We need an air-driven linear slide for machine builders, who'll bolt it into their own feeders, transfer stations and sliding doors. It should be rodless: they don't have room for a rod that sticks out at the end of the stroke. The stroke is 11 in (279 mm). Keep the whole unit within 500 mm long, 165 mm wide and 105 mm high, and under 10 kg so that one fitter can hang on to it. We expect to sell about 600 a year.

It has to carry up to 200 kg lying centred on a level table, and it must run at up to 500 mm/s. Customers have filtered air at 5.5 bar, sometimes 6.9, and want 500 N of useful push at 5.5. Tell me which loads it can stop on its own at which speeds. Some will want to screw in shock absorbers with a 3/4-16 thread later, so leave room for one at each end. It'll live indoors at up to 50 °C, often in dust. Air leaking along the travel blows that dust around, so I don't want any path there that opens as the slide wears.

It has to drop into existing machines. The base bolts down from above with 1/4 in cap screws, each on a flat and a split washer, in four pairs: 60.3 mm across, 101.6 mm pitch. The moving table takes customers' tooling on four 5/16-18 threads at 88.9 x 60.3 mm. Air ports are G1/8, and hoses mustn't move with the load.

---

**What the load and the air ask for**

200 kg is 1,962 N downward. The push is 500 N at 5.5 bar after friction. A 1.25 in bore gives 792 mm² x 0.55 MPa = 436 N before any friction, so it fails. A 1.5 in bore (38.1 mm) gives 1,140 mm² and 629 N at 5.5 bar, or 786 N at 6.9 bar. I estimate 105 N of drag from greased seals, wipers and bearings, which leaves about 520 N. That is a thin margin and needs a test.

**Getting the force out of the cylinder**

A cylinder with a rod occupies at least twice the stroke when extended, 559 mm, which is over the length limit. A slotted cylinder with a sealing band is short enough, but its slot runs the whole travel, and a worn band leaks exactly where leakage is forbidden. So I take a closed tube and pull the carriage through its wall with magnets.

Each side has four neodymium rings, 8 mm thick, between five steel pole washers, 4 mm thick. Like poles face each other across a washer, so the flux leaves radially, and each outer pole faces an unlike inner one. The tube wall is 0.79 mm and each washer clears it by 0.5 mm, so steel stands 1.8 mm from steel. The tube must be non-magnetic: 304 stainless. At 6.9 bar its hoop stress is 0.69 x 19.05 / 0.79 = 17 MPa, so pressure doesn't ask for a thicker wall, and a thicker one would only widen the magnetic gap.

I estimate a breakaway force of 1,450 N with ideal magnets and perhaps 1,200 N in practice, against 786 N of thrust. Scaled by magnet count, three magnets would give about 900 N, which is too close. At full thrust the piston leads the carriage by an estimated 1.8 mm. Both figures await a pull test.

**Carrying 200 kg without bending the tube**

The tube can't be the guide. Two 15.875 mm hardened shafts carry the load on four open ball bushings: 1,962 / 4 = 490 N each, against a 2,000 N rating. Held only at their ends, 396.5 mm apart, the shafts would sag about 1.8 mm under the two bushings on each. So each shaft rests on four short aluminium supports at 101.6 mm pitch. The free gaps are then 57 mm, and 490 N in the middle of one bends the shaft about 0.003 mm.

Shafts and tube will never be perfectly parallel. The outer magnets therefore sit in their own stainless sleeve, which rides on the tube on two acetal bearings and floats 0.3 mm all round inside the carriage. Thrust leaves the pack lengthways through spacer, wiper holder, shim and circlip. The piston runs on two acetal wear rings and seals with two opposed U-cups.

Height decides where the tube goes. Stacked above the bushings, whose tops are at 46.8 mm, the 56.2 mm pack bore and a 12 mm roof would reach 115 mm. With the tube's axis at 50.8 mm, between shafts 107.95 mm apart, the table is at 91 mm.

The carriage must also pass over the customer's screw heads. Two grooves in its belly leave 10.95 mm above the base. A 1/4 in head takes 6.35 mm, which leaves 4.6 mm for the two washers, together about 3.2 mm thick.

**Ends and stopping**

Two end blocks, each 24 mm thick, hold tube and shafts and take the air. Length adds up as 279.4 stroke + 114.3 carriage + 2 x 1.4 gap + 2 x 24 = 444.5 mm. The shaft seats and the tube seat are bored in one set-up, so the blocks set the shafts' spacing. The shaft seats are 0.3 mm taller than wide, so the supports alone set the height.

The tube is 0.08 mm longer than the room between its seat floors. With rigid blocks that nip would be 97 mm² x 193,000 MPa x 0.08 / 411.6 = 3.6 kN; I expect about 2 kN once the blocks flex. An O-ring in each block seals the tube's outside.

If the piston did the stopping, a heavy load would tear the magnets apart. So a nitrile ring, 70 x 57 x 6 mm, is glued into each end of the carriage and stands 1.8 mm proud. At about 2,000 N/mm, a 1 J blow with full thrust behind it squeezes the ring 1.3 to 1.5 mm, depending on how much the rubber stiffens, which still keeps metal from metal. I allow 3.5 kN on the block. The two shaft screws, at 7 N m, hold about 5.8 kN each. At the end of the stroke the piston's place is 5 mm short of the block, and I estimate that a rated blow uses 4.2 mm of that.

**Making 600 a year**

The carriage and the 4,800 supports are sawn from aluminium extrusions, then milled where fit matters. The base is milled aluminium plate; in steel it would weigh 4.6 kg instead of 1.6 kg and push the slide past 10 kg. The blocks are milled from flat bar, because almost every face carries a bore or thread anyway. One block design serves both ends, turned half round. Pole washers, sleeve, spacers, holders, plastic bearings and piston ends are turned, and the bumpers are die-cut from rubber sheet. Tube, shafts and tie rod start as bright or ground stock. Magnets, bushings, seals, circlips, labels and screws are bought.

**Air, assembly and service**

Both ports are in the tops of the fixed blocks, so no hose moves, and there are no cables. At 500 mm/s the air in the 6.5 mm passage runs at 1,140 x 500 / 33 = 17 m/s. The customer fits a valve and a meter-out flow control at each port. These fittings stand above the table, so tooling that overhangs the carriage's ends must be raised to clear them.

The piston is built on its tie rod and the outer pack in its sleeve. The pack goes into the carriage between circlips, with shims to take up end play. Then the tube goes through, and the piston is pressed in until the stacks couple. Shafts and blocks follow, and the whole is lowered onto base and supports. The support screws are tightened last, with the carriage standing over each pair, so that the supports follow the shafts sideways. A new wiper is a workshop job: the slide is lifted off its base, one block comes off, the piston is pressed out, the carriage leaves the tube, and the circlip passes through the bumper's 57 mm hole.

**Check against the brief**

- Stroke 11 in: met within 0.1 mm or so at 6.9 bar. At 5.5 bar the bumpers squeeze less, and it is about 0.3 mm short.
- Size: met, 444.5 x 146 x 91 mm against 500 x 165 x 105 mm.
- Mass under 10 kg: to be tested on the scales; I estimate about 8 kg.
- 500 N at 5.5 bar: about 520 N estimated; to be tested.
- 200 kg, level and centred: met at steady speed, 490 N per bushing against 2,000 N. Stopping it on the bumpers is to be tested. The 3.5 kN blow less 0.79 kN of thrust tips a load centred at table height: 2,710 x 40 / (2 x 75) = 720 N more on each front bushing and as much less on each rear one, which then lifts. A taller load is worse: centred 45 mm above the table, it puts 490 + 2,710 x 85 / (2 x 75) = 2,030 N on each front bushing, which is over the rating.
- 500 mm/s: to be tested.
- 200 kg at 500 mm/s: missed on the bumpers alone. With some 3.4 kg of carriage and piston moving too, one joule allows a payload of about 4 kg at 500 mm/s, 45 kg at 200 mm/s or 200 kg at 100 mm/s. Anything more needs shock absorbers, chosen and tried before release. So does a tall load even within one joule: 200 kg centred 40 mm or more above the table, 45 kg centred 25 mm or more, or 4 kg centred 60 mm or more. The rear bushings set these heights: the blow pulls them toward their open side, where I guess half the rating, 1,000 N, which their maker must confirm. At 25 mm, the 45 kg load's 2,520 N share of the blow lifts each with 2,520 x 65 / (2 x 75) - 110 = 980 N. At 200 kg and 500 mm/s an absorber has 203.4 x 0.5² / 2 = 25 J to take, plus the thrust's work over its stroke. That stroke, the force on the block and the twist on the bushings, since the thread sits 49 mm to one side of the tube, still have to be worked out. The model doesn't have the absorbers.
- Shock absorbers: met for the thread, one 3/4-16 in each block, behind a 36.5 mm recess. With one fitted at each end, bodies that stand out more than 27.7 mm beyond their blocks take the slide over 500 mm; the buyer must say whether that matters.
- No leak path along the travel: met, the tube is closed.
- Dust: to be tested. Wipers shield the magnets, but the bushings are open below.
- 50 °C: met at the tightest plastic fit. A wear ring grows about 0.13 mm from 20 °C and has 0.2 mm. The tube and the aluminium base also outgrow the steel shafts, by about 0.07 and 0.14 mm; what that adds to the shaft screws' load isn't worked out yet.
- Mounting holes, table threads, G1/8 ports and fixed hoses: met, with four pairs of 7.1 mm holes 60.3 mm across at 101.6 mm pitch, four 5/16-18 threads at 88.9 x 60.3 mm, and one port in each fixed block.
- Sliding doors: not shown. A door standing on the level table is a tall load, with the limits above. One that hangs from the table, or from a slide on its side, needs its own bushing sum first, and the label's LEVEL USE ONLY doesn't allow a slide on its side.

Some weak spots stay open. An overload uncouples the magnets; the carriage must then be forced toward the end where the piston stands. Load that lifts the carriage meets the bushings' open side and must be derated, by a figure their maker has to give. The carriage closes on the blocks with up to 786 N, so the customer's machine must guard that gap. There is no brake, so an upright slide falls when vented, and also with the air on if the magnets slip. The brief asks for a level table only, so a printed aluminium label, 90 x 12 mm, on each side of the carriage forbids upright use, and the manual repeats it. The labels are stuck on before any grease comes near. I still have to ask the buyer whether labels are enough or a brake is needed, and whether recoupling by force will do.

design.py (build123d, millimetres) builds the pieces and their assembly, and ends with product, the parts list, where each made piece names the folder of its shop programs. Its other words: bodies: what moves as one, the first standing still; joins: how the copies of a body hold; joints: a tree, each at 0 in the pose drawn; flexible: thin and springy; stops: copies that meet at the end of a range; order: each copy with the way it comes from, and how far; show: about six seconds of the product at work; stands: false if it is held, hung or bolted down; mounted: what a wall, door or bench holds; carries: the load of its use; yearly: how many are made in a year; spec: the ratings, loads, sizes and flows of such a product; drives: what moves each axis; tools: tool points with their payload.

FILE: design.py
"""Magnetically coupled high-load rodless air slide, 1.5 in bore, 11 in stroke."""
import math

from build123d import *


INCH = 25.4
STROKE = 11 * INCH
BORE = 1.5 * INCH
CARRIAGE_X = -6
LEAD_IN = 0.5  # chamfer of bores and spigots
EDGE = 0.3  # chamfer of other edges

# Threads: major diameter, pitch
M4, M5, M6, M8 = (4, 0.7), (5, 0.8), (6, 1), (8, 1.25)
TABLE_THREAD = (7.94, INCH / 18)  # 5/16-18 UNC
SHOCK_THREAD = (19.05, INCH / 16)  # 3/4-16 UNF, for a shock absorber
ADJUSTER_THREAD = (6.35, INCH / 28)  # 1/4-28 UNF, for a stroke adjuster
TRACK_THREAD = (3.5, INCH / 32)  # 6-32 UNC, for a switch track
PORT_THREAD = (9.728, INCH / 28)
M5_CLEAR, M5_HEAD_ROOM = 5.5, 10
M6_CLEAR, M6_HEAD_ROOM = 6.6, 10.5
CAP_HEADS = {M5: (8.5, 4), M6: (10, 5)}  # ISO 4762: head, key

# Main sizes; heights count from the underside of the base
WIDTH = 5.75 * INCH
HEIGHT = 3.5 * INCH
LENGTH = 6.5 * INCH + STROKE
BLOCK_T = 24
CARRIAGE_L = 4.5 * INCH
SPAN = LENGTH - 2 * BLOCK_T
OVERRUN = (SPAN - CARRIAGE_L - STROKE) / 2  # stays open between carriage and block at each end of the stroke
TUBE_Z = 2 * INCH
SHAFT_Y = (2 + 1 / 8) * INCH
SHAFT_Z = 32.5
ROW_Y = (1 + 3 / 16) * INCH  # rows of base holes, block screws and table holes
STATION_PITCH = 4 * INCH
STATIONS = [(k - 1.5) * STATION_PITCH for k in range(4)]  # supports and mounting holes
SIDES = (-1, 1)

# Base
BASE_T = 9.5
MOUNT_D = 7.1  # clears a 1/4 in screw
CHANNEL_W, CHANNEL_DEPTH = 22.8, 1  # its floor sets the supports' height; sideways they follow the shafts
SUPPORT_SCREW_L, SUPPORT_SCREW_SEAT = 25, 6  # counterbored in the underside
BLOCK_SCREW_X = SPAN / 2 + BLOCK_T / 2

# One dowel under each end block, ISO 8734 6 m6 x 16: the left one stands in a hole of the base, the right one in a slot
PIN_D, PIN_L, PIN_LEAD_L, PIN_LEAD_ANGLE = 6, 16, 1.2, 15
PIN_SEAT_D, PIN_PRESSED = PIN_D - 0.02, 10  # a press fit in the block
PIN_DEPTH, PIN_DRILL, PIN_DRILL_DEPTH = 11.5, 5.8, 13.5
PIN_HOLE_D, PIN_SLOT_L = PIN_D + 0.03, PIN_D + 2

# Shaft support
SUPPORT_L = 1.75 * INCH
SUPPORT_W = 22.2
SUPPORT_TOE = 1.8
SUPPORT_NECK = 7.6
SUPPORT_FLANK_R = 30
SUPPORT_SEAT_R = 8
SUPPORT_Z = BASE_T - CHANNEL_DEPTH

# Guide shaft
SHAFT_D = 0.625 * INCH
SHAFT_SEAT_D, SHAFT_SEAT_DEPTH = 15.9, 0.25 * INCH  # bored H7 with the tube's seat: the end blocks set the shafts' spacing
SHAFT_SEAT_FLOAT = 0.15  # the seats are oblong, so much up and down: the supports set the shafts' height
SHAFT_L = SPAN + 2 * SHAFT_SEAT_DEPTH
SHAFT_CHAMFER = 1
SHAFT_CROSS_THREAD, SHAFT_CROSS_DRILL = 8, 10.5  # depths
SHAFT_RELIEF_D, SHAFT_RELIEF_DEPTH = 5.2, 1.3  # takes the hard skin away before the tap
SHAFT_END_THREAD, SHAFT_END_DRILL = 16, 19  # depths
SUPPORT_HEIGHT = SHAFT_Z - SHAFT_D / 2 - SUPPORT_Z  # to the floor of the seat

# Tube
TUBE_D = (1 + 9 / 16) * INCH  # cylinder tube, sold with a finished bore
TUBE_SEAT_D, TUBE_SEAT_DEPTH = 39.8, 7.5  # in the end block; its floor bears the tube's end and stops the piston
TUBE_NIP = 0.04  # at each end: the shaft screws clamp the tube with about 2 kN before the blocks seat on the shafts
TUBE_L = SPAN + 2 * (TUBE_SEAT_DEPTH + TUBE_NIP)
TUBE_LEAD, TUBE_LEAD_L = 0.45, 1.7  # a 15 degree ramp whose nose is smaller than the fitted O-ring's bore
BORE_LEAD, BORE_LEAD_L = 0.1, 0.4  # takes the edge off for the piston seals, which come through a fitting sleeve

# End block
BLOCK_KNEE_Z = 54
BLOCK_TOP_W = 5 * INCH
TUBE_RING_ID, TUBE_RING_CORD = 39.5, 2
TUBE_GROOVE_D, TUBE_GROOVE_W, TUBE_GROOVE_AT = 43, 2.7, 2.8  # O-ring groove
CHAMBER_D, CHAMBER_DEPTH = 28, 21  # receives the piston nut and the air
PORT_DEPTH, PORT_DRILL_DEPTH, PASSAGE_D = 9, 12, 6.5
SHOCK_Y, SHOCK_Z = -(1 + 15 / 16) * INCH, (2 + 5 / 8) * INCH
SHOCK_RECESS_D, SHOCK_RECESS_DEPTH = 36.5, 6.8
ADJUSTER_Y, ADJUSTER_Z = 59.5, 76
TRACK_Z = 62
TRACK_DEPTH, TRACK_DRILL_DEPTH = 6, 8.5
BLOCK_SCREW_L = 75
BLOCK_SCREW_SEAT_Z = BLOCK_SCREW_L + 0.7
SHAFT_SCREW_L, SHAFT_SCREW_SINK = 25, 6.5  # in the outer face
BLOCK_LEAN = math.atan((WIDTH - BLOCK_TOP_W) / 2 / (HEIGHT - BLOCK_KNEE_Z))
TRACK_Y = WIDTH / 2 - (TRACK_Z - BLOCK_KNEE_Z) * math.tan(BLOCK_LEAN)

# Open ball bushing, 5/8 x 1 1/8 x 1 1/2 in
BUSH_D, BUSH_L = 1.125 * INCH, 1.5 * INCH  # a push fit in an H7 seat
BUSH_SINK = 0.5  # below the carriage's end, so that no knock reaches the set screw
BUSH_PLAY = 0.03  # on the shaft
BUSH_SLOT, BUSH_OPEN = 0.375 * INCH, 60
BUSH_GROOVE_D, BUSH_GROOVE_W, BUSH_GROOVE_SPAN = 26.9, 1.4, 28
BUSH_SEAL_D, BUSH_SEAL_SINK = 23, 0.8
BUSH_HOLE_D, BUSH_HOLE_DEPTH, BUSH_HOLE_AT, BUSH_HOLE_ANGLE = 2.7, 1.8, 0.125 * INCH, 18  # retention hole
BUSH_X = (CARRIAGE_L - BUSH_L) / 2 - BUSH_SINK
SET_SCREW_L, DOG_D, DOG_L, SET_SCREW_KEY = 6, 2.5, 1.25, 2  # ISO 4028 M4 x 6

# Carriage
BODY_W = 132
SHOULDER_R = 19
LOBE_R = WIDTH / 2 - SHAFT_Y
BELLY_Z = SHAFT_Z - LOBE_R  # underside
HEAD_WAY_W, HEAD_WAY_DEPTH = 14, 7  # grooves that pass over 1/4 in cap screws on a flat and a split washer
TABLE_W, TABLE_Z = 84, 91
TABLE_BLEND_R = 2  # where the table rises from the body
TABLE_HOLE_X = 1.75 * INCH
TABLE_THREAD_DEPTH, TABLE_DRILL_DEPTH = 14, 18
DOWEL_D, DOWEL_DEPTH, DOWEL_DRILL, DOWEL_DRILL_DEPTH = 0.25 * INCH, 10, 6.1, 12  # for 1/4 in dowels
SWITCH_MAGNET_D, SWITCH_MAGNET_ID, SWITCH_MAGNET_T, SWITCH_MAGNET_Z = 8, 3, 3, 49.5  # one in each side
SWITCH_POCKET_D, SWITCH_POCKET_DEPTH = 8.2, 3.1
LABEL_L, LABEL_H, LABEL_T, LABEL_Z = 90, 12, 0.5, 62  # one on each side, above the switch magnet
SET_SCREW_MOUTH = 5.2
SHIM_D, SHIM_ID, SHIM_T = 56, 45.06, 1  # DIN 988 45 x 56, picked from 0.5 to 1.5 thick to take up the stack's end play
CENTRE_D = SHIM_D + 0.2
CLIP_T, CLIP_GROOVE_D, CLIP_GROOVE_W = 2, 59, 2.15  # DIN 472 56 x 2
CLIP_LUG, CLIP_BACK, CLIP_HOLE, CLIP_GAP = 6.8, 5.1, 2.5, 7.3

# Bumper: a ring of 70 Shore A, about 2000 N/mm, in each end of the carriage
BUMPER_D, BUMPER_ID, BUMPER_T = 70, 57, 6
BUMPER_SQUEEZE = 0.4  # at the end of the stroke, under full thrust
BUMPER_SEAT_D, BUMPER_SEAT_DEPTH = BUMPER_D + 0.4, BUMPER_T - BUMPER_SQUEEZE - OVERRUN
BUMPER_AT = CARRIAGE_L / 2 - BUMPER_SEAT_DEPTH

# Magnet stacks: like poles face each other, outer poles face unlike inner ones
MAGNETS, MAGNET_T, POLE_T = 4, 8, 4
POLE_PITCH = MAGNET_T + POLE_T
STACK_L = MAGNETS * POLE_PITCH + POLE_T
POLE_AT = [k * POLE_PITCH - STACK_L / 2 for k in range(MAGNETS + 1)]
MAGNET_AT = [x + POLE_T for x in POLE_AT[:-1]]
AIR_GAP = 0.5  # pole washer to tube wall; over 0.3 stays when the magnets pull every fit to one side
SLEEVE_ID = 52
OUTER_POLE_D, OUTER_POLE_ID = SLEEVE_ID - 0.06, TUBE_D + 2 * AIR_GAP
OUTER_MAGNET_D, OUTER_MAGNET_ID = 51.7, 41
ROD_HOLE = 10
INNER_POLE_D = BORE - 2 * AIR_GAP
INNER_MAGNET_D, INNER_MAGNET_ID = 36.5, 10.2

# The stacks pull sideways with about 190 N, which is 0.23 MPa on the tube bearings and on the wear rings. All four run in bearing grease:
# it fills the room between the poles, where the wipers keep it outside the tube and the piston seals inside.

# Magnet pack and wipers, which float in the carriage and follow the tube
SLEEVE_D = CENTRE_D - 0.6
SPACER_L, SPIGOT_L, SPACER_ID = 12.5, 4, 41
SLEEVE_L = STACK_L + 2 * SPIGOT_L - 0.8  # short, so that the spacers bear on the stack
BEARING_SEAT_D, BEARING_SEAT_DEPTH = 45, 11
BEARING_D, BEARING_ID, BEARING_L = BEARING_SEAT_D + 0.05, TUBE_D + 0.2, BEARING_SEAT_DEPTH - 0.1  # pressed in, which leaves 0.15 on the tube
HOLDER_D, HOLDER_L, HOLDER_ID = SLEEVE_D, 6.5, 44.5
WIPER_D, WIPER_HEEL, WIPER_H, WIPER_GRIP = 47.6, 4, 6.5, 0.45
HOLDER_AT = STACK_L / 2 + SPACER_L
SHIM_AT = HOLDER_AT + HOLDER_L
CLIP_AT = SHIM_AT + SHIM_T

# Piston
PISTON_L, PISTON_D = 35, INNER_POLE_D  # a block stops the piston within the poles' pull, so a slipped carriage couples again at the stroke's end
WEAR_RING_D, WEAR_RING_ID, WEAR_SEAT_L = BORE - 0.2, 34, 12  # free up to 60 C
WEAR_SEAT_D, WEAR_RING_L = WEAR_RING_ID - 0.05, WEAR_SEAT_L - 0.1
SEAL_ID, SEAL_H, SEAL_GRIP = 1.125 * INCH, 0.1875 * INCH, 0.4  # U-cup 1 1/8 x 1 1/2 x 3/16 in
SEAL_GROOVE_AT, SEAL_GROOVE_W = 16.5, 5.2
ROD_RING_CORD, ROD_GLAND_D, ROD_GLAND_DEPTH = 1.5, 12.3, 2.1
WASHER_D, WASHER_ID, WASHER_T = 16, 8.4, 1.6
WASHER_AT = STACK_L / 2 + PISTON_L
NUT_AF, NUT_H = 13, 6.8  # tightened to 6 N m
COLLAR_D, COLLAR_TOP_D, COLLAR_H = 12.2, 10.4, 2.4  # holds the nut's nylon insert
ROD_D, ROD_L = ROD_HOLE - 0.04, 146
ROD_THREAD_L = ROD_L / 2 - WASHER_AT + 0.5  # the shoulders stay just clear of the washers
ROD_RELIEF_D, ROD_RELIEF_W = 6.3, 2.5

LOW = (Align.CENTER, Align.CENTER, Align.MIN)
HIGH = (Align.CENTER, Align.CENTER, Align.MAX)


def facing(at, way):
    """A plane on a face whose outward normal is way; holes go in against it."""
    return Plane(origin=at, z_dir=way)


def sunk_hole(d, depth, lead=LEAD_IN):
    """A flat-bottomed hole with a 90 degree lead-in, at the current locations."""
    Cylinder(d / 2, depth, align=HIGH, mode=Mode.SUBTRACT)
    Cone(d / 2, d / 2 + lead, lead, align=HIGH, mode=Mode.SUBTRACT)


def blind_thread(thread, depth, drilled, lead=LEAD_IN):
    """A tapped hole with its lead-in and the tap drill's run-on."""
    sunk_hole(thread[0], depth, lead)
    Cylinder(tap_drill(thread) / 2, drilled, align=HIGH, mode=Mode.SUBTRACT)


def tap_drill(thread):
    """The stock drill for a thread, to the nearest tenth."""
    return round(thread[0] - thread[1] + 0.001, 1)


def ring(outside, inside, length, edge=EDGE):
    """A plain ring on z = 0 with chamfered edges."""
    with BuildPart() as part:
        with BuildSketch():
            Circle(outside / 2)
            Circle(inside / 2, mode=Mode.SUBTRACT)
        extrude(amount=length)
        if edge:
            chamfer(part.edges().filter_by(GeomType.CIRCLE), edge)
    return part.part


def make_base():
    with BuildPart() as base:
        Box(LENGTH, WIDTH, BASE_T, align=LOW)
        chamfer(base.edges().filter_by(Plane.XY), EDGE)
        with BuildSketch(Plane.XY.offset(BASE_T)):  # channels for the supports
            with GridLocations(0, 2 * SHAFT_Y, 1, 2):
                Rectangle(LENGTH, CHANNEL_W)
        extrude(amount=-CHANNEL_DEPTH, mode=Mode.SUBTRACT)
        with Locations(*[(x, s * ROW_Y, BASE_T) for x in STATIONS for s in SIDES]):  # mounting holes
            sunk_hole(MOUNT_D, BASE_T, EDGE)
        with Locations(*[(e * BLOCK_SCREW_X, s * ROW_Y, BASE_T) for e in SIDES for s in SIDES]):  # block screws
            sunk_hole(M6[0], BASE_T, EDGE)
        with Locations(*[facing((x, s * SHAFT_Y, 0), (0, 0, -1)) for x in STATIONS for s in SIDES]):  # support screws
            CounterBoreHole(M5_CLEAR / 2, M5_HEAD_ROOM / 2, SUPPORT_SCREW_SEAT, BASE_T)
        with BuildSketch():  # hole and slot for the blocks' dowels
            with Locations((-BLOCK_SCREW_X, 0)):
                Circle(PIN_HOLE_D / 2)
            with Locations((BLOCK_SCREW_X, 0)):
                SlotOverall(PIN_SLOT_L, PIN_HOLE_D)
        extrude(amount=BASE_T, mode=Mode.SUBTRACT)
        chamfer(base.edges(Select.LAST).group_by(Axis.Z)[-1], LEAD_IN)
    return base.part


def support_section(stock=0.0):
    """The extruded section; stock is left in the seat."""
    centre = SUPPORT_HEIGHT + SUPPORT_SEAT_R
    top = centre - math.sqrt(SUPPORT_SEAT_R**2 - (SUPPORT_NECK / 2) ** 2)
    with BuildSketch() as section:
        with BuildLine():
            Polyline((0, 0), (SUPPORT_W / 2, 0), (SUPPORT_W / 2, SUPPORT_TOE))
            RadiusArc((SUPPORT_W / 2, SUPPORT_TOE), (SUPPORT_NECK / 2, top), SUPPORT_FLANK_R)
            Polyline((SUPPORT_NECK / 2, top), (SUPPORT_NECK / 2, top + 1), (0, top + 1), (0, 0))
        make_face()
        mirror(about=Plane.YZ)
        with Locations((0, centre + stock)):
            Circle(SUPPORT_SEAT_R, mode=Mode.SUBTRACT)
        with Locations((0, top + stock)):
            Rectangle(SUPPORT_W, SUPPORT_W, align=(Align.CENTER, Align.MIN), mode=Mode.SUBTRACT)
    return section.sketch


def make_shaft_support():
    section = support_section()
    with BuildPart() as support:
        with BuildSketch(Plane.YZ):
            add(section)
        extrude(amount=SUPPORT_L / 2, both=True)
        Hole(M5_CLEAR / 2)
    return support.part


def make_guide_shaft():
    with BuildPart() as shaft:
        Cylinder(SHAFT_D / 2, SHAFT_L, rotation=(0, 90, 0))
        chamfer(shaft.edges().filter_by(GeomType.CIRCLE), SHAFT_CHAMFER)
        with Locations(*[facing((e * SHAFT_L / 2, 0, 0), (e, 0, 0)) for e in SIDES]):  # end screws
            blind_thread(M6, SHAFT_END_THREAD, SHAFT_END_DRILL)
        with Locations(*[facing((x, 0, -SHAFT_D / 2), (0, 0, -1)) for x in STATIONS]):  # support screws
            Hole(SHAFT_RELIEF_D / 2, SHAFT_RELIEF_DEPTH)
            Hole(M5[0] / 2, SHAFT_CROSS_THREAD)
            Hole(tap_drill(M5) / 2, SHAFT_CROSS_DRILL)
    return shaft.part


def make_tube():
    inner, outer, end = BORE / 2, TUBE_D / 2, TUBE_L / 2
    with BuildPart() as tube:
        with BuildSketch(Plane.XZ):
            Polygon((inner, 0), (outer, 0), (outer, end - TUBE_LEAD_L), (outer - TUBE_LEAD, end), (inner + BORE_LEAD, end),
                    (inner, end - BORE_LEAD_L), align=None)
            mirror(about=Plane.XZ)
        revolve(axis=Axis.Z)
    return tube.part


BLOCK_OUTLINE = [(-WIDTH / 2, BASE_T), (WIDTH / 2, BASE_T), (WIDTH / 2, BLOCK_KNEE_Z), (BLOCK_TOP_W / 2, HEIGHT),
                 (-BLOCK_TOP_W / 2, HEIGHT), (-WIDTH / 2, BLOCK_KNEE_Z)]
TRACK_HOLES = [((BLOCK_T / 2, s * TRACK_Y, TRACK_Z), (0, s * math.cos(BLOCK_LEAN), math.sin(BLOCK_LEAN))) for s in SIDES]


def make_end_block():
    """The inner face lies on x = 0."""
    inner, outer, up, down = (-1, 0, 0), (1, 0, 0), (0, 0, 1), (0, 0, -1)
    with BuildPart() as block:
        with BuildSketch(Plane.YZ):
            Polygon(*BLOCK_OUTLINE, align=None)
        extrude(amount=BLOCK_T)
        chamfer(block.edges().filter_by(Plane.YZ), EDGE)
        with Locations(facing((0, 0, TUBE_Z), inner)):  # tube seat and air chamber
            sunk_hole(TUBE_SEAT_D, TUBE_SEAT_DEPTH)
            Hole(CHAMBER_D / 2, CHAMBER_DEPTH)
        with Locations(facing((TUBE_GROOVE_AT, 0, TUBE_Z), inner)):
            Cylinder(TUBE_GROOVE_D / 2, TUBE_GROOVE_W, align=HIGH, mode=Mode.SUBTRACT)
        with BuildSketch(Plane.YZ):  # shaft seats
            with Locations(*[(s * SHAFT_Y, SHAFT_Z) for s in SIDES]):
                SlotCenterToCenter(2 * SHAFT_SEAT_FLOAT, SHAFT_SEAT_D, rotation=90)
        extrude(amount=SHAFT_SEAT_DEPTH, mode=Mode.SUBTRACT)
        chamfer(block.edges(Select.LAST).group_by(Axis.X)[0], LEAD_IN)
        with Locations(*[facing((BLOCK_T, s * SHAFT_Y, SHAFT_Z), outer) for s in SIDES]):  # shaft screws
            sunk_hole(M6_HEAD_ROOM, SHAFT_SCREW_SINK, EDGE)
            Hole(M6_CLEAR / 2, BLOCK_T)
        with Locations(facing((0, SHOCK_Y, SHOCK_Z), inner)):  # room for a shock absorber's stop collar
            sunk_hole(SHOCK_RECESS_D, SHOCK_RECESS_DEPTH, EDGE)
        with Locations(facing((SHOCK_RECESS_DEPTH, SHOCK_Y, SHOCK_Z), inner), facing((BLOCK_T, SHOCK_Y, SHOCK_Z), outer)):
            sunk_hole(SHOCK_THREAD[0], BLOCK_T / 2)
        with Locations(facing((0, ADJUSTER_Y, ADJUSTER_Z), inner), facing((BLOCK_T, ADJUSTER_Y, ADJUSTER_Z), outer)):
            sunk_hole(ADJUSTER_THREAD[0], BLOCK_T)
        with Locations(*[facing((BLOCK_T / 2, s * ROW_Y, HEIGHT), up) for s in SIDES]):  # block screws
            sunk_hole(M6_HEAD_ROOM, HEIGHT - BLOCK_SCREW_SEAT_Z)
            Hole(M6_CLEAR / 2, HEIGHT)
        with Locations(facing((BLOCK_T / 2, 0, BASE_T), down)):  # dowel
            sunk_hole(PIN_SEAT_D, PIN_DEPTH)
            Hole(PIN_DRILL / 2, PIN_DRILL_DEPTH)
        with Locations(facing((BLOCK_T / 2, 0, HEIGHT), up)):  # G1/8 port and its passage
            Hole(PORT_THREAD[0] / 2, PORT_DEPTH)
            Hole(tap_drill(PORT_THREAD) / 2, PORT_DRILL_DEPTH)
            Hole(PASSAGE_D / 2, HEIGHT - TUBE_Z)
        with Locations(*[facing(at, way) for at, way in TRACK_HOLES]):
            blind_thread(TRACK_THREAD, TRACK_DEPTH, TRACK_DRILL_DEPTH, EDGE)
    return block.part


def carriage_section(table=TABLE_Z, centre=CENTRE_D, seat=BUSH_D):
    """The carriage across its travel; the extrusion has a higher table and smaller bores."""
    flare = LOBE_R * 2 * math.tan(math.radians(BUSH_OPEN / 2))
    with BuildSketch() as section:
        with Locations((0, SHAFT_Z)):
            Rectangle(BODY_W, HEIGHT - SHAFT_Z, align=(Align.CENTER, Align.MIN))
        fillet(section.vertices().group_by(Axis.Y)[-1], SHOULDER_R)
        with Locations((0, BELLY_Z)):
            Rectangle(TABLE_W, table - BELLY_Z, align=(Align.CENTER, Align.MIN))
            Rectangle(2 * SHAFT_Y, LOBE_R, align=(Align.CENTER, Align.MIN))
        fillet(section.vertices().group_by(Axis.Y)[-2].sort_by_distance((0, HEIGHT))[:2], TABLE_BLEND_R)
        with Locations(*[(s * ROW_Y, BELLY_Z) for s in SIDES]):
            Rectangle(HEAD_WAY_W, 2 * HEAD_WAY_DEPTH, mode=Mode.SUBTRACT)
        with Locations(*[(s * SHAFT_Y, SHAFT_Z) for s in SIDES]):  # lobes, bushing seats and the slots that pass the supports
            Circle(LOBE_R)
            Circle(seat / 2, mode=Mode.SUBTRACT)
            Polygon((0, 0), (-flare, -2 * LOBE_R), (flare, -2 * LOBE_R), align=None, mode=Mode.SUBTRACT)
        with Locations((0, TUBE_Z)):
            Circle(centre / 2, mode=Mode.SUBTRACT)
    return section.sketch


def lobe_way(side):
    """From a shaft's axis toward its set screws."""
    return Vector(0, side * math.cos(math.radians(BUSH_HOLE_ANGLE)), math.sin(math.radians(BUSH_HOLE_ANGLE)))


SET_SCREWS = [(Vector(e * BUSH_X + s * (BUSH_L / 2 - BUSH_HOLE_AT), s * SHAFT_Y, SHAFT_Z), lobe_way(s)) for s in SIDES for e in SIDES]
TABLE_HOLES = [(e * TABLE_HOLE_X, s * ROW_Y) for e in SIDES for s in SIDES]


def make_carriage():
    section = carriage_section()
    with BuildPart() as carriage:
        with BuildSketch(Plane.YZ):
            add(section)
        extrude(amount=CARRIAGE_L / 2, both=True)
        with Locations(*[facing((e * CARRIAGE_L / 2, 0, TUBE_Z), (e, 0, 0)) for e in SIDES]):  # bumper seats
            sunk_hole(BUMPER_SEAT_D, BUMPER_SEAT_DEPTH, EDGE)
        with Locations(*[facing((e * BUMPER_AT, 0, TUBE_Z), (e, 0, 0)) for e in SIDES]):
            sunk_hole(CENTRE_D, LEAD_IN)
        with Locations(*[facing((e * CARRIAGE_L / 2, s * SHAFT_Y, SHAFT_Z), (e, 0, 0)) for e in SIDES for s in SIDES]):
            sunk_hole(BUSH_D, LEAD_IN)
        with Locations(*[facing((e * CLIP_AT, 0, TUBE_Z), (e, 0, 0)) for e in SIDES]):  # circlip grooves
            Cylinder(CLIP_GROOVE_D / 2, CLIP_GROOVE_W, align=LOW, mode=Mode.SUBTRACT)
        with Locations(*[(x, y, TABLE_Z) for x, y in TABLE_HOLES]):
            blind_thread(TABLE_THREAD, TABLE_THREAD_DEPTH, TABLE_DRILL_DEPTH, EDGE)
        with Locations(*[(0, s * ROW_Y, TABLE_Z) for s in SIDES]):
            sunk_hole(DOWEL_D, DOWEL_DEPTH)
            Hole(DOWEL_DRILL / 2, DOWEL_DRILL_DEPTH)
        with Locations(*[facing(axis + way * LOBE_R, way) for axis, way in SET_SCREWS]):
            sunk_hole(M4[0], LOBE_R - SHAFT_D / 2, (SET_SCREW_MOUTH - M4[0]) / 2)
        with Locations(*[facing((0, s * (BODY_W / 2 - SWITCH_POCKET_DEPTH), SWITCH_MAGNET_Z), (0, s, 0)) for s in SIDES]):
            Cylinder(SWITCH_POCKET_D / 2, LOBE_R, align=LOW, mode=Mode.SUBTRACT)
    return carriage.part


def make_magnet_sleeve():
    return ring(SLEEVE_D, SLEEVE_ID, SLEEVE_L)


def make_outer_pole_washer():
    return ring(OUTER_POLE_D, OUTER_POLE_ID, POLE_T)


def make_inner_pole_washer():
    return ring(INNER_POLE_D, ROD_HOLE, POLE_T)


def make_tube_bearing():
    return ring(BEARING_D, BEARING_ID, BEARING_L)


def make_wear_ring():
    return ring(WEAR_RING_D, WEAR_RING_ID, WEAR_RING_L)


def make_bumper():
    return ring(BUMPER_D, BUMPER_ID, BUMPER_T, edge=0)


def make_stack_spacer():
    """The face on z = 0 bears on the stack."""
    with BuildPart() as spacer:
        Cylinder(OUTER_POLE_D / 2, SPIGOT_L, align=LOW)
        with Locations((0, 0, SPIGOT_L)):
            Cylinder(SLEEVE_D / 2, SPACER_L - SPIGOT_L, align=LOW)
        rims = spacer.edges().filter_by(GeomType.CIRCLE).sort_by(Axis.Z)
        chamfer([rims[0], rims[-1]], LEAD_IN)
        with Locations((0, 0, SPACER_L)):
            sunk_hole(SPACER_ID, SPACER_L, EDGE)
        with Locations(facing((0, 0, 0), (0, 0, -1))):  # the last pole washer shuts the bearing in
            sunk_hole(BEARING_SEAT_D, BEARING_SEAT_DEPTH)
    return spacer.part


def make_wiper_holder():
    """The face on z = 0 bears on the spacer."""
    with BuildPart() as holder:
        Cylinder(HOLDER_D / 2, HOLDER_L, align=LOW)
        chamfer(holder.edges().filter_by(GeomType.CIRCLE), EDGE)
        with Locations((0, 0, HOLDER_L)):
            sunk_hole(HOLDER_ID, HOLDER_L)
        with Locations(facing((0, 0, 0), (0, 0, -1))):
            sunk_hole(WIPER_D, WIPER_HEEL)
    return holder.part


def make_piston_end():
    """The face on z = 0 bears on the stack."""
    with BuildPart() as end:
        Cylinder(WEAR_SEAT_D / 2, WEAR_SEAT_L, align=LOW)
        with Locations((0, 0, WEAR_SEAT_L)):
            Cylinder(PISTON_D / 2, PISTON_L - WEAR_SEAT_L, align=LOW)
        rims = end.edges().filter_by(GeomType.CIRCLE).sort_by(Axis.Z)
        chamfer([rims[0], rims[-1]], LEAD_IN)
        with BuildSketch(Plane.XY.offset(SEAL_GROOVE_AT)):  # U-cup groove
            Circle(PISTON_D)
            Circle(SEAL_ID / 2, mode=Mode.SUBTRACT)
        extrude(amount=SEAL_GROOVE_W, mode=Mode.SUBTRACT)
        with Locations((0, 0, PISTON_L)):
            sunk_hole(ROD_HOLE, PISTON_L, EDGE)
        with Locations(facing((0, 0, 0), (0, 0, -1))):  # O-ring gland
            sunk_hole(ROD_GLAND_D, ROD_GLAND_DEPTH, EDGE)
    return end.part


def make_tie_rod():
    end, shoulder = ROD_L / 2, ROD_L / 2 - ROD_THREAD_L
    body, crest, root = ROD_D / 2, M8[0] / 2, ROD_RELIEF_D / 2
    with BuildPart() as rod:
        with BuildSketch(Plane.XZ):
            Polygon((0, 0), (body, 0), (body, shoulder - LEAD_IN), (body - LEAD_IN, shoulder), (root, shoulder), (root, shoulder + ROD_RELIEF_W),
                    (crest, shoulder + ROD_RELIEF_W), (crest, end - (crest - root)), (root, end), (0, end), align=None)
            mirror(about=Plane.XZ)
        revolve(axis=Axis.Z)
    return rod.part


# Bought parts

def make_ball_bushing():
    """Along x, open below, the retention hole toward +y."""
    flare = BUSH_D * math.tan(math.radians(BUSH_OPEN / 2))
    with BuildPart() as bush:
        Cylinder(BUSH_D / 2, BUSH_L, rotation=(0, 90, 0))
        chamfer(bush.edges().filter_by(GeomType.CIRCLE), LEAD_IN)
        with BuildSketch(*[Plane.YZ.offset(e * (BUSH_GROOVE_SPAN - BUSH_GROOVE_W) / 2) for e in SIDES]):
            Circle(BUSH_D)
            Circle(BUSH_GROOVE_D / 2, mode=Mode.SUBTRACT)
        extrude(amount=BUSH_GROOVE_W / 2, both=True, mode=Mode.SUBTRACT)
        with Locations(*[facing((e * BUSH_L / 2, 0, 0), (e, 0, 0)) for e in SIDES]):  # the end seals lie inside the sleeve
            Hole(BUSH_SEAL_D / 2, BUSH_SEAL_SINK)
        with BuildSketch(Plane.YZ):
            Circle((SHAFT_D + BUSH_PLAY) / 2)
            Rectangle(BUSH_SLOT, BUSH_D, align=(Align.CENTER, Align.MAX))
            Polygon((0, 0), (-flare, -BUSH_D), (flare, -BUSH_D), align=None)
        extrude(amount=BUSH_L, both=True, mode=Mode.SUBTRACT)
        with Locations(facing(Vector(BUSH_L / 2 - BUSH_HOLE_AT, 0, 0) + lobe_way(1) * (BUSH_D / 2 - BUSH_HOLE_DEPTH), lobe_way(1))):
            Cylinder(BUSH_HOLE_D / 2, SET_SCREW_L, align=LOW, mode=Mode.SUBTRACT)
    return bush.part


def make_set_screw():
    with BuildPart() as screw:
        Cylinder(M4[0] / 2, SET_SCREW_L - DOG_L, align=HIGH)
        chamfer(screw.edges().filter_by(GeomType.CIRCLE), EDGE)
        Cylinder(DOG_D / 2, SET_SCREW_L, align=HIGH)
        with BuildSketch():
            RegularPolygon(SET_SCREW_KEY / 2, 6, major_radius=False)
        extrude(amount=-SET_SCREW_KEY, mode=Mode.SUBTRACT)
    return screw.part


def make_cap_screw(thread, length):
    """ISO 4762."""
    d, (head, key) = thread[0], CAP_HEADS[thread]
    with BuildPart() as screw:
        Cylinder(head / 2, d, align=LOW)
        Cylinder(d / 2, length, align=HIGH)
        rims = screw.edges().filter_by(GeomType.CIRCLE).sort_by(Axis.Z)
        chamfer([rims[0], rims[-1]], LEAD_IN)
        with BuildSketch(Plane.XY.offset(d)):
            RegularPolygon(key / 2, 6, major_radius=False)
        extrude(amount=-0.55 * d, mode=Mode.SUBTRACT)
    return screw.part


def make_block_dowel():
    """ISO 8734; the end on z = 0 is pressed in."""
    with BuildPart() as pin:
        with Locations((0, 0, PIN_LEAD_L)):
            Cylinder(PIN_D / 2, PIN_L - PIN_LEAD_L, align=LOW)
        fillet(pin.edges().sort_by(Axis.Z)[-1], LEAD_IN)
        Cone(PIN_D / 2 - PIN_LEAD_L * math.tan(math.radians(PIN_LEAD_ANGLE)), PIN_D / 2, PIN_LEAD_L, align=LOW)
    return pin.part


def make_nut():
    """ISO 7040 M8."""
    with BuildPart() as nut:
        Cylinder(NUT_AF / math.sqrt(3), NUT_H, align=LOW)
        chamfer(nut.edges().filter_by(GeomType.CIRCLE), 0.8)
        with BuildSketch():
            RegularPolygon(NUT_AF / 2, 6, major_radius=False)
        extrude(amount=NUT_H, mode=Mode.INTERSECT)
        with Locations((0, 0, NUT_H)):
            Cone(COLLAR_D / 2, COLLAR_TOP_D / 2, COLLAR_H, align=LOW)
        Hole(M8[0] / 2)
    return nut.part


def make_o_ring(inside, cord):
    with BuildPart() as o_ring:
        Torus((inside + cord) / 2, cord / 2)
    return o_ring.part


def make_outer_magnet():
    return ring(OUTER_MAGNET_D, OUTER_MAGNET_ID, MAGNET_T)


def make_inner_magnet():
    return ring(INNER_MAGNET_D, INNER_MAGNET_ID, MAGNET_T)


def make_piston_washer():
    """ISO 7089 M8."""
    return ring(WASHER_D, WASHER_ID, WASHER_T, edge=0)


def make_shim():
    """DIN 988."""
    return ring(SHIM_D, SHIM_ID, SHIM_T, edge=0)


def make_switch_magnet():
    return ring(SWITCH_MAGNET_D, SWITCH_MAGNET_ID, SWITCH_MAGNET_T, edge=0.2)


def make_warning_label():
    """Its glued back on y = 0, the print toward +y."""
    with BuildPart() as label:
        Box(LABEL_L, LABEL_T, LABEL_H, align=(Align.CENTER, Align.MIN, Align.CENTER))
        fillet(label.edges().filter_by(Axis.Y), 1)
    return label.part


def make_piston_seal():
    """U-cup, its heel on z = 0; the lips are drawn free, so that they press on groove and bore."""
    inner, outer = SEAL_ID / 2, BORE / 2
    middle, wide = (inner + outer) / 2, outer - inner
    with BuildPart() as seal:
        with BuildSketch(Plane.XZ):
            Polygon((inner + 0.1, 0), (outer - 0.2, 0), (outer - 0.2, 0.4 * SEAL_H), (outer + SEAL_GRIP, 0.85 * SEAL_H), (outer - 0.3, SEAL_H),
                    (middle + 0.25 * wide, SEAL_H), (middle + 0.1 * wide, 0.4 * SEAL_H), (middle - 0.1 * wide, 0.4 * SEAL_H), (middle - 0.25 * wide, SEAL_H),
                    (inner + 0.3, SEAL_H), (inner - SEAL_GRIP, 0.85 * SEAL_H), (inner + 0.1, 0.4 * SEAL_H), align=None)
        revolve(axis=Axis.Z)
    return seal.part


def make_wiper():
    """Its heel on z = 0; the lip is drawn free, so that it presses on the tube."""
    tube, neck = TUBE_D / 2, HOLDER_ID / 2 - 0.2
    with BuildPart() as wiper:
        with BuildSketch(Plane.XZ):
            Polygon((tube + 0.5, 0), (WIPER_D / 2, 0), (WIPER_D / 2, WIPER_HEEL), (neck, WIPER_HEEL), (tube + 0.6, WIPER_H), (tube - WIPER_GRIP, WIPER_H),
                    (tube - WIPER_GRIP, WIPER_H - 1), (tube + 0.5, WIPER_HEEL - 1), align=None)
        revolve(axis=Axis.Z)
    return wiper.part


def make_circlip():
    """DIN 472, sprung into its groove; the gap is at -y."""
    outer = CLIP_GROOVE_D / 2
    reach, across = outer - CLIP_LUG + CLIP_HOLE, CLIP_GAP / 2 + CLIP_HOLE
    turn = math.asin(across / reach)
    with BuildPart() as clip:
        with BuildSketch() as flat:
            Circle(outer + CLIP_BACK)
            with Locations((0, -0.2 * CLIP_BACK)):
                Circle(outer - 0.8 * CLIP_BACK, mode=Mode.SUBTRACT)  # the ring thins toward its lugs
            with Locations(Location((0, 0, 0), (0, 0, math.degrees(turn)))):
                with Locations((-CLIP_GAP / 4, -outer)):
                    Rectangle(2 * CLIP_HOLE + CLIP_GAP / 2, 2 * CLIP_LUG)
            mirror(about=Plane.YZ)
            Circle(outer, mode=Mode.INTERSECT)
            Rectangle(CLIP_GAP, 2 * outer, align=(Align.CENTER, Align.MAX), mode=Mode.SUBTRACT)
            fillet(flat.vertices(), 0.2 * CLIP_BACK)
            with Locations(*[(s * across, -reach * math.cos(turn)) for s in SIDES]):
                Circle(CLIP_HOLE / 2, mode=Mode.SUBTRACT)  # for the pliers
        extrude(amount=CLIP_T)
    return clip.part


def on_tube(x, end=1):
    """A place on the tube's axis, x from the middle toward that end, with z pointing there and y up."""
    return Plane(origin=(end * x, 0, TUBE_Z), x_dir=(0, end, 0), z_dir=(end, 0, 0)).location


def turned(end):
    """The right-hand or rear place as it is, the other turned half round."""
    return Rot(0, 0, 0 if end > 0 else 180)

if __name__ == "__main__":
    moved = Pos(CARRIAGE_X, 0, 0)
    block, support, shaft, bushing = make_end_block(), make_shaft_support(), make_guide_shaft(), make_ball_bushing()
    support_screw = make_cap_screw(M5, SUPPORT_SCREW_L)
    block_screw, shaft_screw = make_cap_screw(M6, BLOCK_SCREW_L), make_cap_screw(M6, SHAFT_SCREW_L)
    tube_ring, rod_ring = make_o_ring(TUBE_RING_ID, TUBE_RING_CORD), make_o_ring(ROD_HOLE, ROD_RING_CORD)
    outer_pole, outer_magnet = make_outer_pole_washer(), make_outer_magnet()
    inner_pole, inner_magnet = make_inner_pole_washer(), make_inner_magnet()
    set_screw, switch_magnet, spacer, bearing = make_set_screw(), make_switch_magnet(), make_stack_spacer(), make_tube_bearing()
    holder, wiper, shim, clip = make_wiper_holder(), make_wiper(), make_shim(), make_circlip()
    piston_end, wear_ring, seal, bumper = make_piston_end(), make_wear_ring(), make_piston_seal(), make_bumper()
    washer, nut, dowel, label = make_piston_washer(), make_nut(), make_block_dowel(), make_warning_label()
    assembly = Compound(children=[
        Location() * make_base(),  # Base-1
        *[Pos(x, s * SHAFT_Y, SUPPORT_Z) * support for s in SIDES for x in STATIONS],  # Shaft support
        *[Pos(0, s * SHAFT_Y, SHAFT_Z) * shaft for s in SIDES],  # Guide shaft
        *[Pos(x, s * SHAFT_Y, SUPPORT_SCREW_SEAT) * Rot(180, 0, 0) * support_screw for s in SIDES for x in STATIONS],  # Support screw
        *[turned(e) * Pos(SPAN / 2, 0, 0) * block for e in SIDES],  # End block
        *[Pos(e * BLOCK_SCREW_X, 0, BASE_T + PIN_PRESSED) * Rot(180, 0, 0) * dowel for e in SIDES],  # Block dowel
        *[Pos(e * BLOCK_SCREW_X, s * ROW_Y, BLOCK_SCREW_SEAT_Z) * block_screw for e in SIDES for s in SIDES],  # Block screw
        *[Pos(e * (LENGTH / 2 - SHAFT_SCREW_SINK), s * SHAFT_Y, SHAFT_Z) * Rot(0, e * 90, 0) * shaft_screw for e in SIDES for s in SIDES],  # Shaft screw
        on_tube(0) * make_tube(),  # Tube-1
        *[on_tube(SPAN / 2 + TUBE_GROOVE_AT + TUBE_GROOVE_W / 2, e) * tube_ring for e in SIDES],  # Tube O-ring
        moved * make_carriage(),  # Carriage-1
        *[moved * Pos(e * BUSH_X, s * SHAFT_Y, SHAFT_Z) * turned(s) * bushing for s in SIDES for e in SIDES],  # Ball bushing
        *[moved * facing(axis + way * LOBE_R, way).location * set_screw for axis, way in SET_SCREWS],  # Bushing set screw
        *[moved * facing((0, s * (BODY_W / 2 - SWITCH_POCKET_DEPTH), SWITCH_MAGNET_Z), (0, s, 0)).location * switch_magnet for s in SIDES],  # Switch magnet
        *[moved * Pos(0, s * BODY_W / 2, LABEL_Z) * turned(s) * label for s in SIDES],  # Warning label
        moved * on_tube(-SLEEVE_L / 2) * make_magnet_sleeve(),  # Magnet sleeve-1
        *[moved * on_tube(x) * outer_pole for x in POLE_AT],  # Outer pole washer
        *[moved * on_tube(x) * outer_magnet for x in MAGNET_AT],  # Outer magnet
        *[moved * on_tube(STACK_L / 2, e) * spacer for e in SIDES],  # Stack spacer
        *[moved * on_tube(STACK_L / 2 + BEARING_SEAT_DEPTH - BEARING_L, e) * bearing for e in SIDES],  # Tube bearing
        *[moved * on_tube(HOLDER_AT, e) * holder for e in SIDES],  # Wiper holder
        *[moved * on_tube(HOLDER_AT, e) * wiper for e in SIDES],  # Wiper
        *[moved * on_tube(SHIM_AT, e) * shim for e in SIDES],  # Shim
        *[moved * on_tube(CLIP_AT, e) * clip for e in SIDES],  # Circlip
        *[moved * on_tube(BUMPER_AT, e) * bumper for e in SIDES],  # Bumper
        moved * on_tube(0) * make_tie_rod(),  # Tie rod-1
        *[moved * on_tube(x) * inner_pole for x in POLE_AT],  # Inner pole washer
        *[moved * on_tube(x) * inner_magnet for x in MAGNET_AT],  # Inner magnet
        *[moved * on_tube(STACK_L / 2, e) * piston_end for e in SIDES],  # Piston end
        *[moved * on_tube(STACK_L / 2 + ROD_GLAND_DEPTH / 2, e) * rod_ring for e in SIDES],  # Rod O-ring
        *[moved * on_tube(STACK_L / 2 + WEAR_SEAT_L - WEAR_RING_L, e) * wear_ring for e in SIDES],  # Wear ring
        *[moved * on_tube(STACK_L / 2 + SEAL_GROOVE_AT + (SEAL_GROOVE_W - SEAL_H) / 2, e) * seal for e in SIDES],  # Piston seal
        *[moved * on_tube(WASHER_AT, e) * washer for e in SIDES],  # Piston washer
        *[moved * on_tube(WASHER_AT + WASHER_T, e) * nut for e in SIDES],  # Piston nut
    ])


def copies(name, count):
    return [f"{name}-{k + 1}" for k in range(count)]


def put(names, way=None, travel=0):
    step = {"put": [names] if isinstance(names, str) else names}
    return step | {"from": list(way), "travel": travel} if way else step


def tapped(thread, start, end, male=False):
    return {"male": male, "d": thread[0], "pitch": thread[1], "from": list(start), "to": list(end)}


def stack(side):
    """Pole washers and magnets from left to right."""
    poles, magnets = copies(f"{side} pole washer", MAGNETS + 1), copies(f"{side} magnet", MAGNETS)
    return [name for pair in zip(poles, magnets) for name in pair] + poles[-1:]


LEFT, RIGHT, UP, DOWN = (-1, 0, 0), (1, 0, 0), (0, 0, 1), (0, 0, -1)
ENDS = ((1, LEFT), (2, RIGHT))
TRAVEL = [-STROKE / 2 - CARRIAGE_X, STROKE / 2 - CARRIAGE_X]
PSI = 0.06895  # bar
WORKING_BAR, TOP_BAR = 80 * PSI, 100 * PSI
PAYLOAD_KG = 200
STOP_FORCE = 3500  # N, when a bumper takes its rated 1 J under full thrust
PISTON_AREA = math.pi * BORE**2 / 4
RATED, PEAK = round(PISTON_AREA * WORKING_BAR / 10), round(PISTON_AREA * TOP_BAR / 10)
ANODISED, STAINLESS = "satin anodised aluminium", "stainless steel"
CLOCKING_SCREWS = ["Support screw-1", "Support screw-5"]
PAIRS = ["Switch magnet", "Stack spacer", "Tube bearing", "Wiper holder", "Wiper", "Shim", "Circlip", "Piston end", "Rod O-ring", "Wear ring",
         "Piston seal", "Bumper", "Piston washer", "Piston nut", "Warning label"]

product = {
    "name": "Magnetically coupled high-load rodless air slide, 1.5 in bore x 11 in stroke",
    "yearly": 600,
    "pieces": {
        "Base": {"folder": "base", "material": "aluminium 6061-T6", "finish": ANODISED},
        "End block": {"folder": "end_block", "material": "aluminium 6061-T6", "finish": ANODISED},
        "Shaft support": {"folder": "shaft_support", "material": "aluminium 6063-T6", "finish": ANODISED},
        "Guide shaft": {"folder": "guide_shaft", "material": "hardened shaft steel", "finish": "polished steel"},
        "Tube": {"folder": "tube", "material": "stainless steel 304", "finish": "polished stainless steel"},
        "Carriage": {"folder": "carriage", "material": "aluminium 6061-T6", "finish": ANODISED},
        "Magnet sleeve": {"folder": "magnet_sleeve", "material": "stainless steel 304", "finish": STAINLESS},
        "Outer pole washer": {"folder": "outer_pole_washer", "material": "mild steel S235", "finish": "zinc steel"},
        "Inner pole washer": {"folder": "inner_pole_washer", "material": "free-cutting steel 11SMnPb30", "finish": "zinc steel"},
        "Stack spacer": {"folder": "stack_spacer", "material": "aluminium 6061-T6", "finish": ANODISED},
        "Wiper holder": {"folder": "wiper_holder", "material": "aluminium 6061-T6", "finish": ANODISED},
        "Tube bearing": {"folder": "tube_bearing", "material": "acetal (POM)", "finish": "white plastic"},  # a PTFE-filled bearing grade
        "Piston end": {"folder": "piston_end", "material": "aluminium 6061-T6", "finish": ANODISED},
        "Wear ring": {"folder": "wear_ring", "material": "acetal (POM)", "finish": "white plastic"},  # a PTFE-filled bearing grade
        "Tie rod": {"folder": "tie_rod", "material": "stainless steel 303", "finish": STAINLESS},
        "Bumper": {"folder": "bumper", "material": "rubber NBR", "finish": "black rubber"},
        "Ball bushing": {"bought": "linear ball bush 5/8 x 1 1/8 x 1 1/2 in, open, 2000 N", "material": "bearing steel", "finish": "ground steel", "grams": 60},
        "Bushing set screw": {"bought": "dog point set screw ISO 4028 M4 x 6, with nylon patch", "material": "stainless steel 304", "finish": STAINLESS,
                              "threads": [tapped(M4, (0, 0, 0), (0, 0, DOG_L - SET_SCREW_L), male=True)]},
        "Outer magnet": {"bought": "ring magnet 51.7 x 41 x 8, magnetised along, neodymium N45H", "material": "neodymium magnet", "finish": "nickel", "grams": 47},
        "Inner magnet": {"bought": "ring magnet 36.5 x 10.2 x 8, magnetised along, neodymium N45H", "material": "neodymium magnet", "finish": "nickel", "grams": 58},
        "Switch magnet": {"bought": "ring magnet 8 x 3 x 3, magnetised along, neodymium", "material": "neodymium magnet", "finish": "dark grey steel", "grams": 1},
        "Warning label": {"bought": "printed aluminium label 90 x 12 x 0.5, self-adhesive: LEVEL USE ONLY, LOAD FALLS IF UPRIGHT", "material": "aluminium 1050",
                          "finish": ANODISED, "grams": 1.5},
        "Shim": {"bought": "shim ring 45 x 56 x 1, steel, DIN 988", "material": "steel strip, cold rolled", "finish": "steel", "grams": 6.8},
        "Circlip": {"bought": "bore circlip DIN 472 56 x 2, groove 59 x 2.15", "material": "spring steel", "finish": "blackened spring steel", "grams": 10,
                    "flexible": True},
        "Wiper": {"bought": "rod wiper seal 1 9/16 x 1 7/8 in, polyurethane", "material": "TPU", "finish": "black rubber", "grams": 3},
        "Piston seal": {"bought": "pneumatic U-cup piston lip seal 1 1/8 x 1 1/2 x 3/16 in, NBR, 10 bar", "material": "rubber NBR", "finish": "black rubber", "grams": 2},
        "Tube O-ring": {"bought": "ORING 39.5x2", "material": "rubber NBR"},
        "Rod O-ring": {"bought": "ORING 10x1.5", "material": "rubber NBR"},
        "Piston washer": {"bought": "ISO7089 M8"},
        "Piston nut": {"bought": "ISO7040 M8"},
        "Block dowel": {"bought": "hardened dowel pin 6 m6 x 16, steel, ISO 8734", "material": "hardened steel, 60 HRC", "finish": "ground steel", "grams": 3.55},
        "Support screw": {"bought": f"ISO4762 M5x{SUPPORT_SCREW_L}"},
        "Block screw": {"bought": f"ISO4762 M6x{BLOCK_SCREW_L}"},
        "Shaft screw": {"bought": f"ISO4762 M6x{SHAFT_SCREW_L}"},
    },
    "bodies": {
        "frame": ["Base-1"],
        "carriage": ["Carriage-1", "Magnet sleeve-1", "Tie rod-1", *copies("Ball bushing", 4), *copies("Bushing set screw", 4), *stack("Outer"), *stack("Inner"),
                     *[copy for name in PAIRS for copy in copies(name, 2)]],
    },
    "joins": [
        # Every cap screw also gets medium thread locker (M5 to 4.5 N m, M6 to 7 N m), which is no join here
        *[[copy, "Carriage-1", "glue"] for copy in copies("Switch magnet", 2) + copies("Bumper", 2) + copies("Warning label", 2)],
        *[[f"Block dowel-{n}", f"End block-{n}", "press"] for n, _ in ENDS],
        *[[clip, "Carriage-1", "snap"] for clip in copies("Circlip", 2)],  # sprung into its groove
        *[[f"Tube bearing-{n}", f"Stack spacer-{n}", "press"] for n, _ in ENDS],
        ["Inner magnet-2", "Outer magnet-2", "magnet"],
    ],
    "joints": [{"name": "travel", "type": "slide", "on": "frame", "moves": "carriage", "at": [CARRIAGE_X, -SHAFT_Y, SHAFT_Z], "axis": [1, 0, 0], "range": TRAVEL}],
    # Each bumper has 1.8 mm to give before the carriage would touch the block, and takes its rated 1 J, with full thrust on, in 1.3 mm.
    # Top speed and top payload don't hold together: 1 J is 4 kg of payload at 500 mm/s, 45 kg at 200 mm/s or 200 kg at 100 mm/s.
    # More takes the optional shock absorbers in the 3/4-16 threads.
    "stops": [{"joint": "travel", "at": TRAVEL[k], "between": [f"Bumper-{k + 1}", f"End block-{k + 1}"]} for k in range(2)],
    # Supply: filtered air, 2 to 6.9 bar, 0.32 litre a stroke, from the machine's 5/2 valve to the G1/8 port of each end block,
    # through a meter-out flow control at each port, which is set to the speed that the payload allows.
    # The slide has no electric part. The machine's dump valve is its emergency stop, and the machine's guard keeps fingers from between carriage and blocks.
    "drives": [{"joint": "travel", "by": ["Tube-1", "Piston end-1"], "rated": RATED, "peak": PEAK, "speed": 500, "brake": False}],
    "tools": [{"on": "Carriage-1", "at": [CARRIAGE_X, 0, TABLE_Z], "payload_kg": PAYLOAD_KG}],
    "carries": [{"on": ["Carriage-1"], "newtons": round(PAYLOAD_KG * 9.81)}],
    "stands": False,
    "mounted": ["Base-1"],
    "order": [
        *[{"group": f"piston end {n}", "steps": [put(f"Piston end-{n}"), put(f"Wear ring-{n}", (-way[0], 0, 0), 20), put(f"Rod O-ring-{n}", (-way[0], 0, 0), 10),
                                                 put(f"Piston seal-{n}", way, 25)]} for n, way in ENDS],
        {"group": "piston", "steps": [
            put("Tie rod-1"), put("@piston end 1", LEFT, 60), put("Piston washer-1", LEFT, 20), put("Piston nut-1", LEFT, 20),
            *[put(name, RIGHT, 110) for name in stack("Inner")],
            put("@piston end 2", RIGHT, 60), put("Piston washer-2", RIGHT, 20), put("Piston nut-2", RIGHT, 20)]},
        *[{"group": f"spacer {n}", "steps": [put(f"Stack spacer-{n}"), put(f"Tube bearing-{n}", (-way[0], 0, 0), 15)]} for n, way in ENDS],
        {"group": "magnet pack", "steps": [
            put("Magnet sleeve-1"), put("@spacer 1", LEFT, 10), *[put(name, RIGHT, 80) for name in stack("Outer")], put("@spacer 2", RIGHT, 10)]},
        *[{"group": f"wiper {n}", "steps": [put(f"Wiper holder-{n}"), put(f"Wiper-{n}", (-way[0], 0, 0), 12)]} for n, way in ENDS],
        {"group": "cylinder", "steps": [
            put("Carriage-1"),
            *[put([f"Ball bushing-{n}", f"Ball bushing-{n + 2}"], way, 45) for n, way in ENDS],
            *[put(name, tuple(way), 15) for name, (_, way) in zip(copies("Bushing set screw", 4), SET_SCREWS)],
            *[put(name, (0, s, 0), 15) for name, s in zip(copies("Switch magnet", 2), SIDES)],
            *[put(name, (0, s, 0), 15) for name, s in zip(copies("Warning label", 2), SIDES)],
            put("Circlip-1", LEFT, 15), put("Shim-1", RIGHT, 115), put("@wiper 1", RIGHT, 115), put("@magnet pack", RIGHT, 110),
            put("@wiper 2", RIGHT, 25), put("Shim-2", RIGHT, 15), put("Circlip-2", RIGHT, 15),
            *[put(f"Bumper-{n}", way, 10) for n, way in ENDS],
            # Pack, piston and tube are greased; a fitting sleeve leads the seals' lips in, and a press couples the stacks
            put("Tube-1", RIGHT, 280), put("@piston", RIGHT, 300)]},
        *[{"group": f"end block {n}", "steps": [put(f"End block-{n}"), put(f"Block dowel-{n}", DOWN, 15), put(f"Tube O-ring-{n}", (-way[0], 0, 0), 12)]} for n, way in ENDS],
        # The shafts go through the carriage and into the blocks before any screw holds them, so that they stand at the blocks' spacing
        {"group": "slide", "steps": [put("@cylinder"), put(copies("Guide shaft", 2), RIGHT, 280), *[put(f"@end block {n}", way, 30) for n, way in ENDS]]},
        put("Base-1"),
        put(copies("Shaft support", 8), UP, 20),
        put("@slide", UP, 40),
        put(CLOCKING_SCREWS, DOWN, 35),  # finger tight, to keep the shafts' cross holes downward
        *[put([f"Shaft screw-{2 * n - 1}", f"Shaft screw-{2 * n}"], way, 35) for n, way in ENDS],  # with the carriage run to that end
        put(copies("Block screw", 4), UP, 95),
        # Last, each pair of supports is tightened with the carriage standing over it
        put([name for name in copies("Support screw", 8) if name not in CLOCKING_SCREWS], DOWN, 35),
    ],
    "show": [
        {"move": {"travel": TRAVEL[1]}, "seconds": 0.9},
        {"move": {"travel": TRAVEL[0]}, "seconds": 1.4},
        {"move": {"travel": TRAVEL[1]}, "seconds": 1.4},
        {"move": {"travel": TRAVEL[0]}, "seconds": 1.4},
        {"move": {"travel": 0}, "seconds": 0.9},
    ],
    "spec": {
        "size": [LENGTH, WIDTH, TABLE_Z],
        "grams": 9000,
        "mates": [["End block-1", "G1/8"], ["End block-2", "G1/8"], ["Carriage-1", "5/16-18"]],
        "work": [{"drive": "travel", "by": "fluid", "out": "travel", "travel": STROKE, "newtons": 500, "rated": RATED}],
        "loads": [{"in": "Tube-1", "bar": round(TOP_BAR, 1)}, {"joint": "travel", "newtons": PEAK},
                  {"on": "End block-2", "newtons": STOP_FORCE, "way": list(RIGHT), "at": [SPAN / 2, 0, TUBE_Z + BUMPER_ID / 2]}],
        "flows": [{"of": "air", "bar": round(TOP_BAR, 1), "in": [e * BLOCK_SCREW_X, 0, HEIGHT - 2], "out": [e * (SPAN / 2 - 20), 0, TUBE_Z], "bore": 6} for e in SIDES],
    },
}
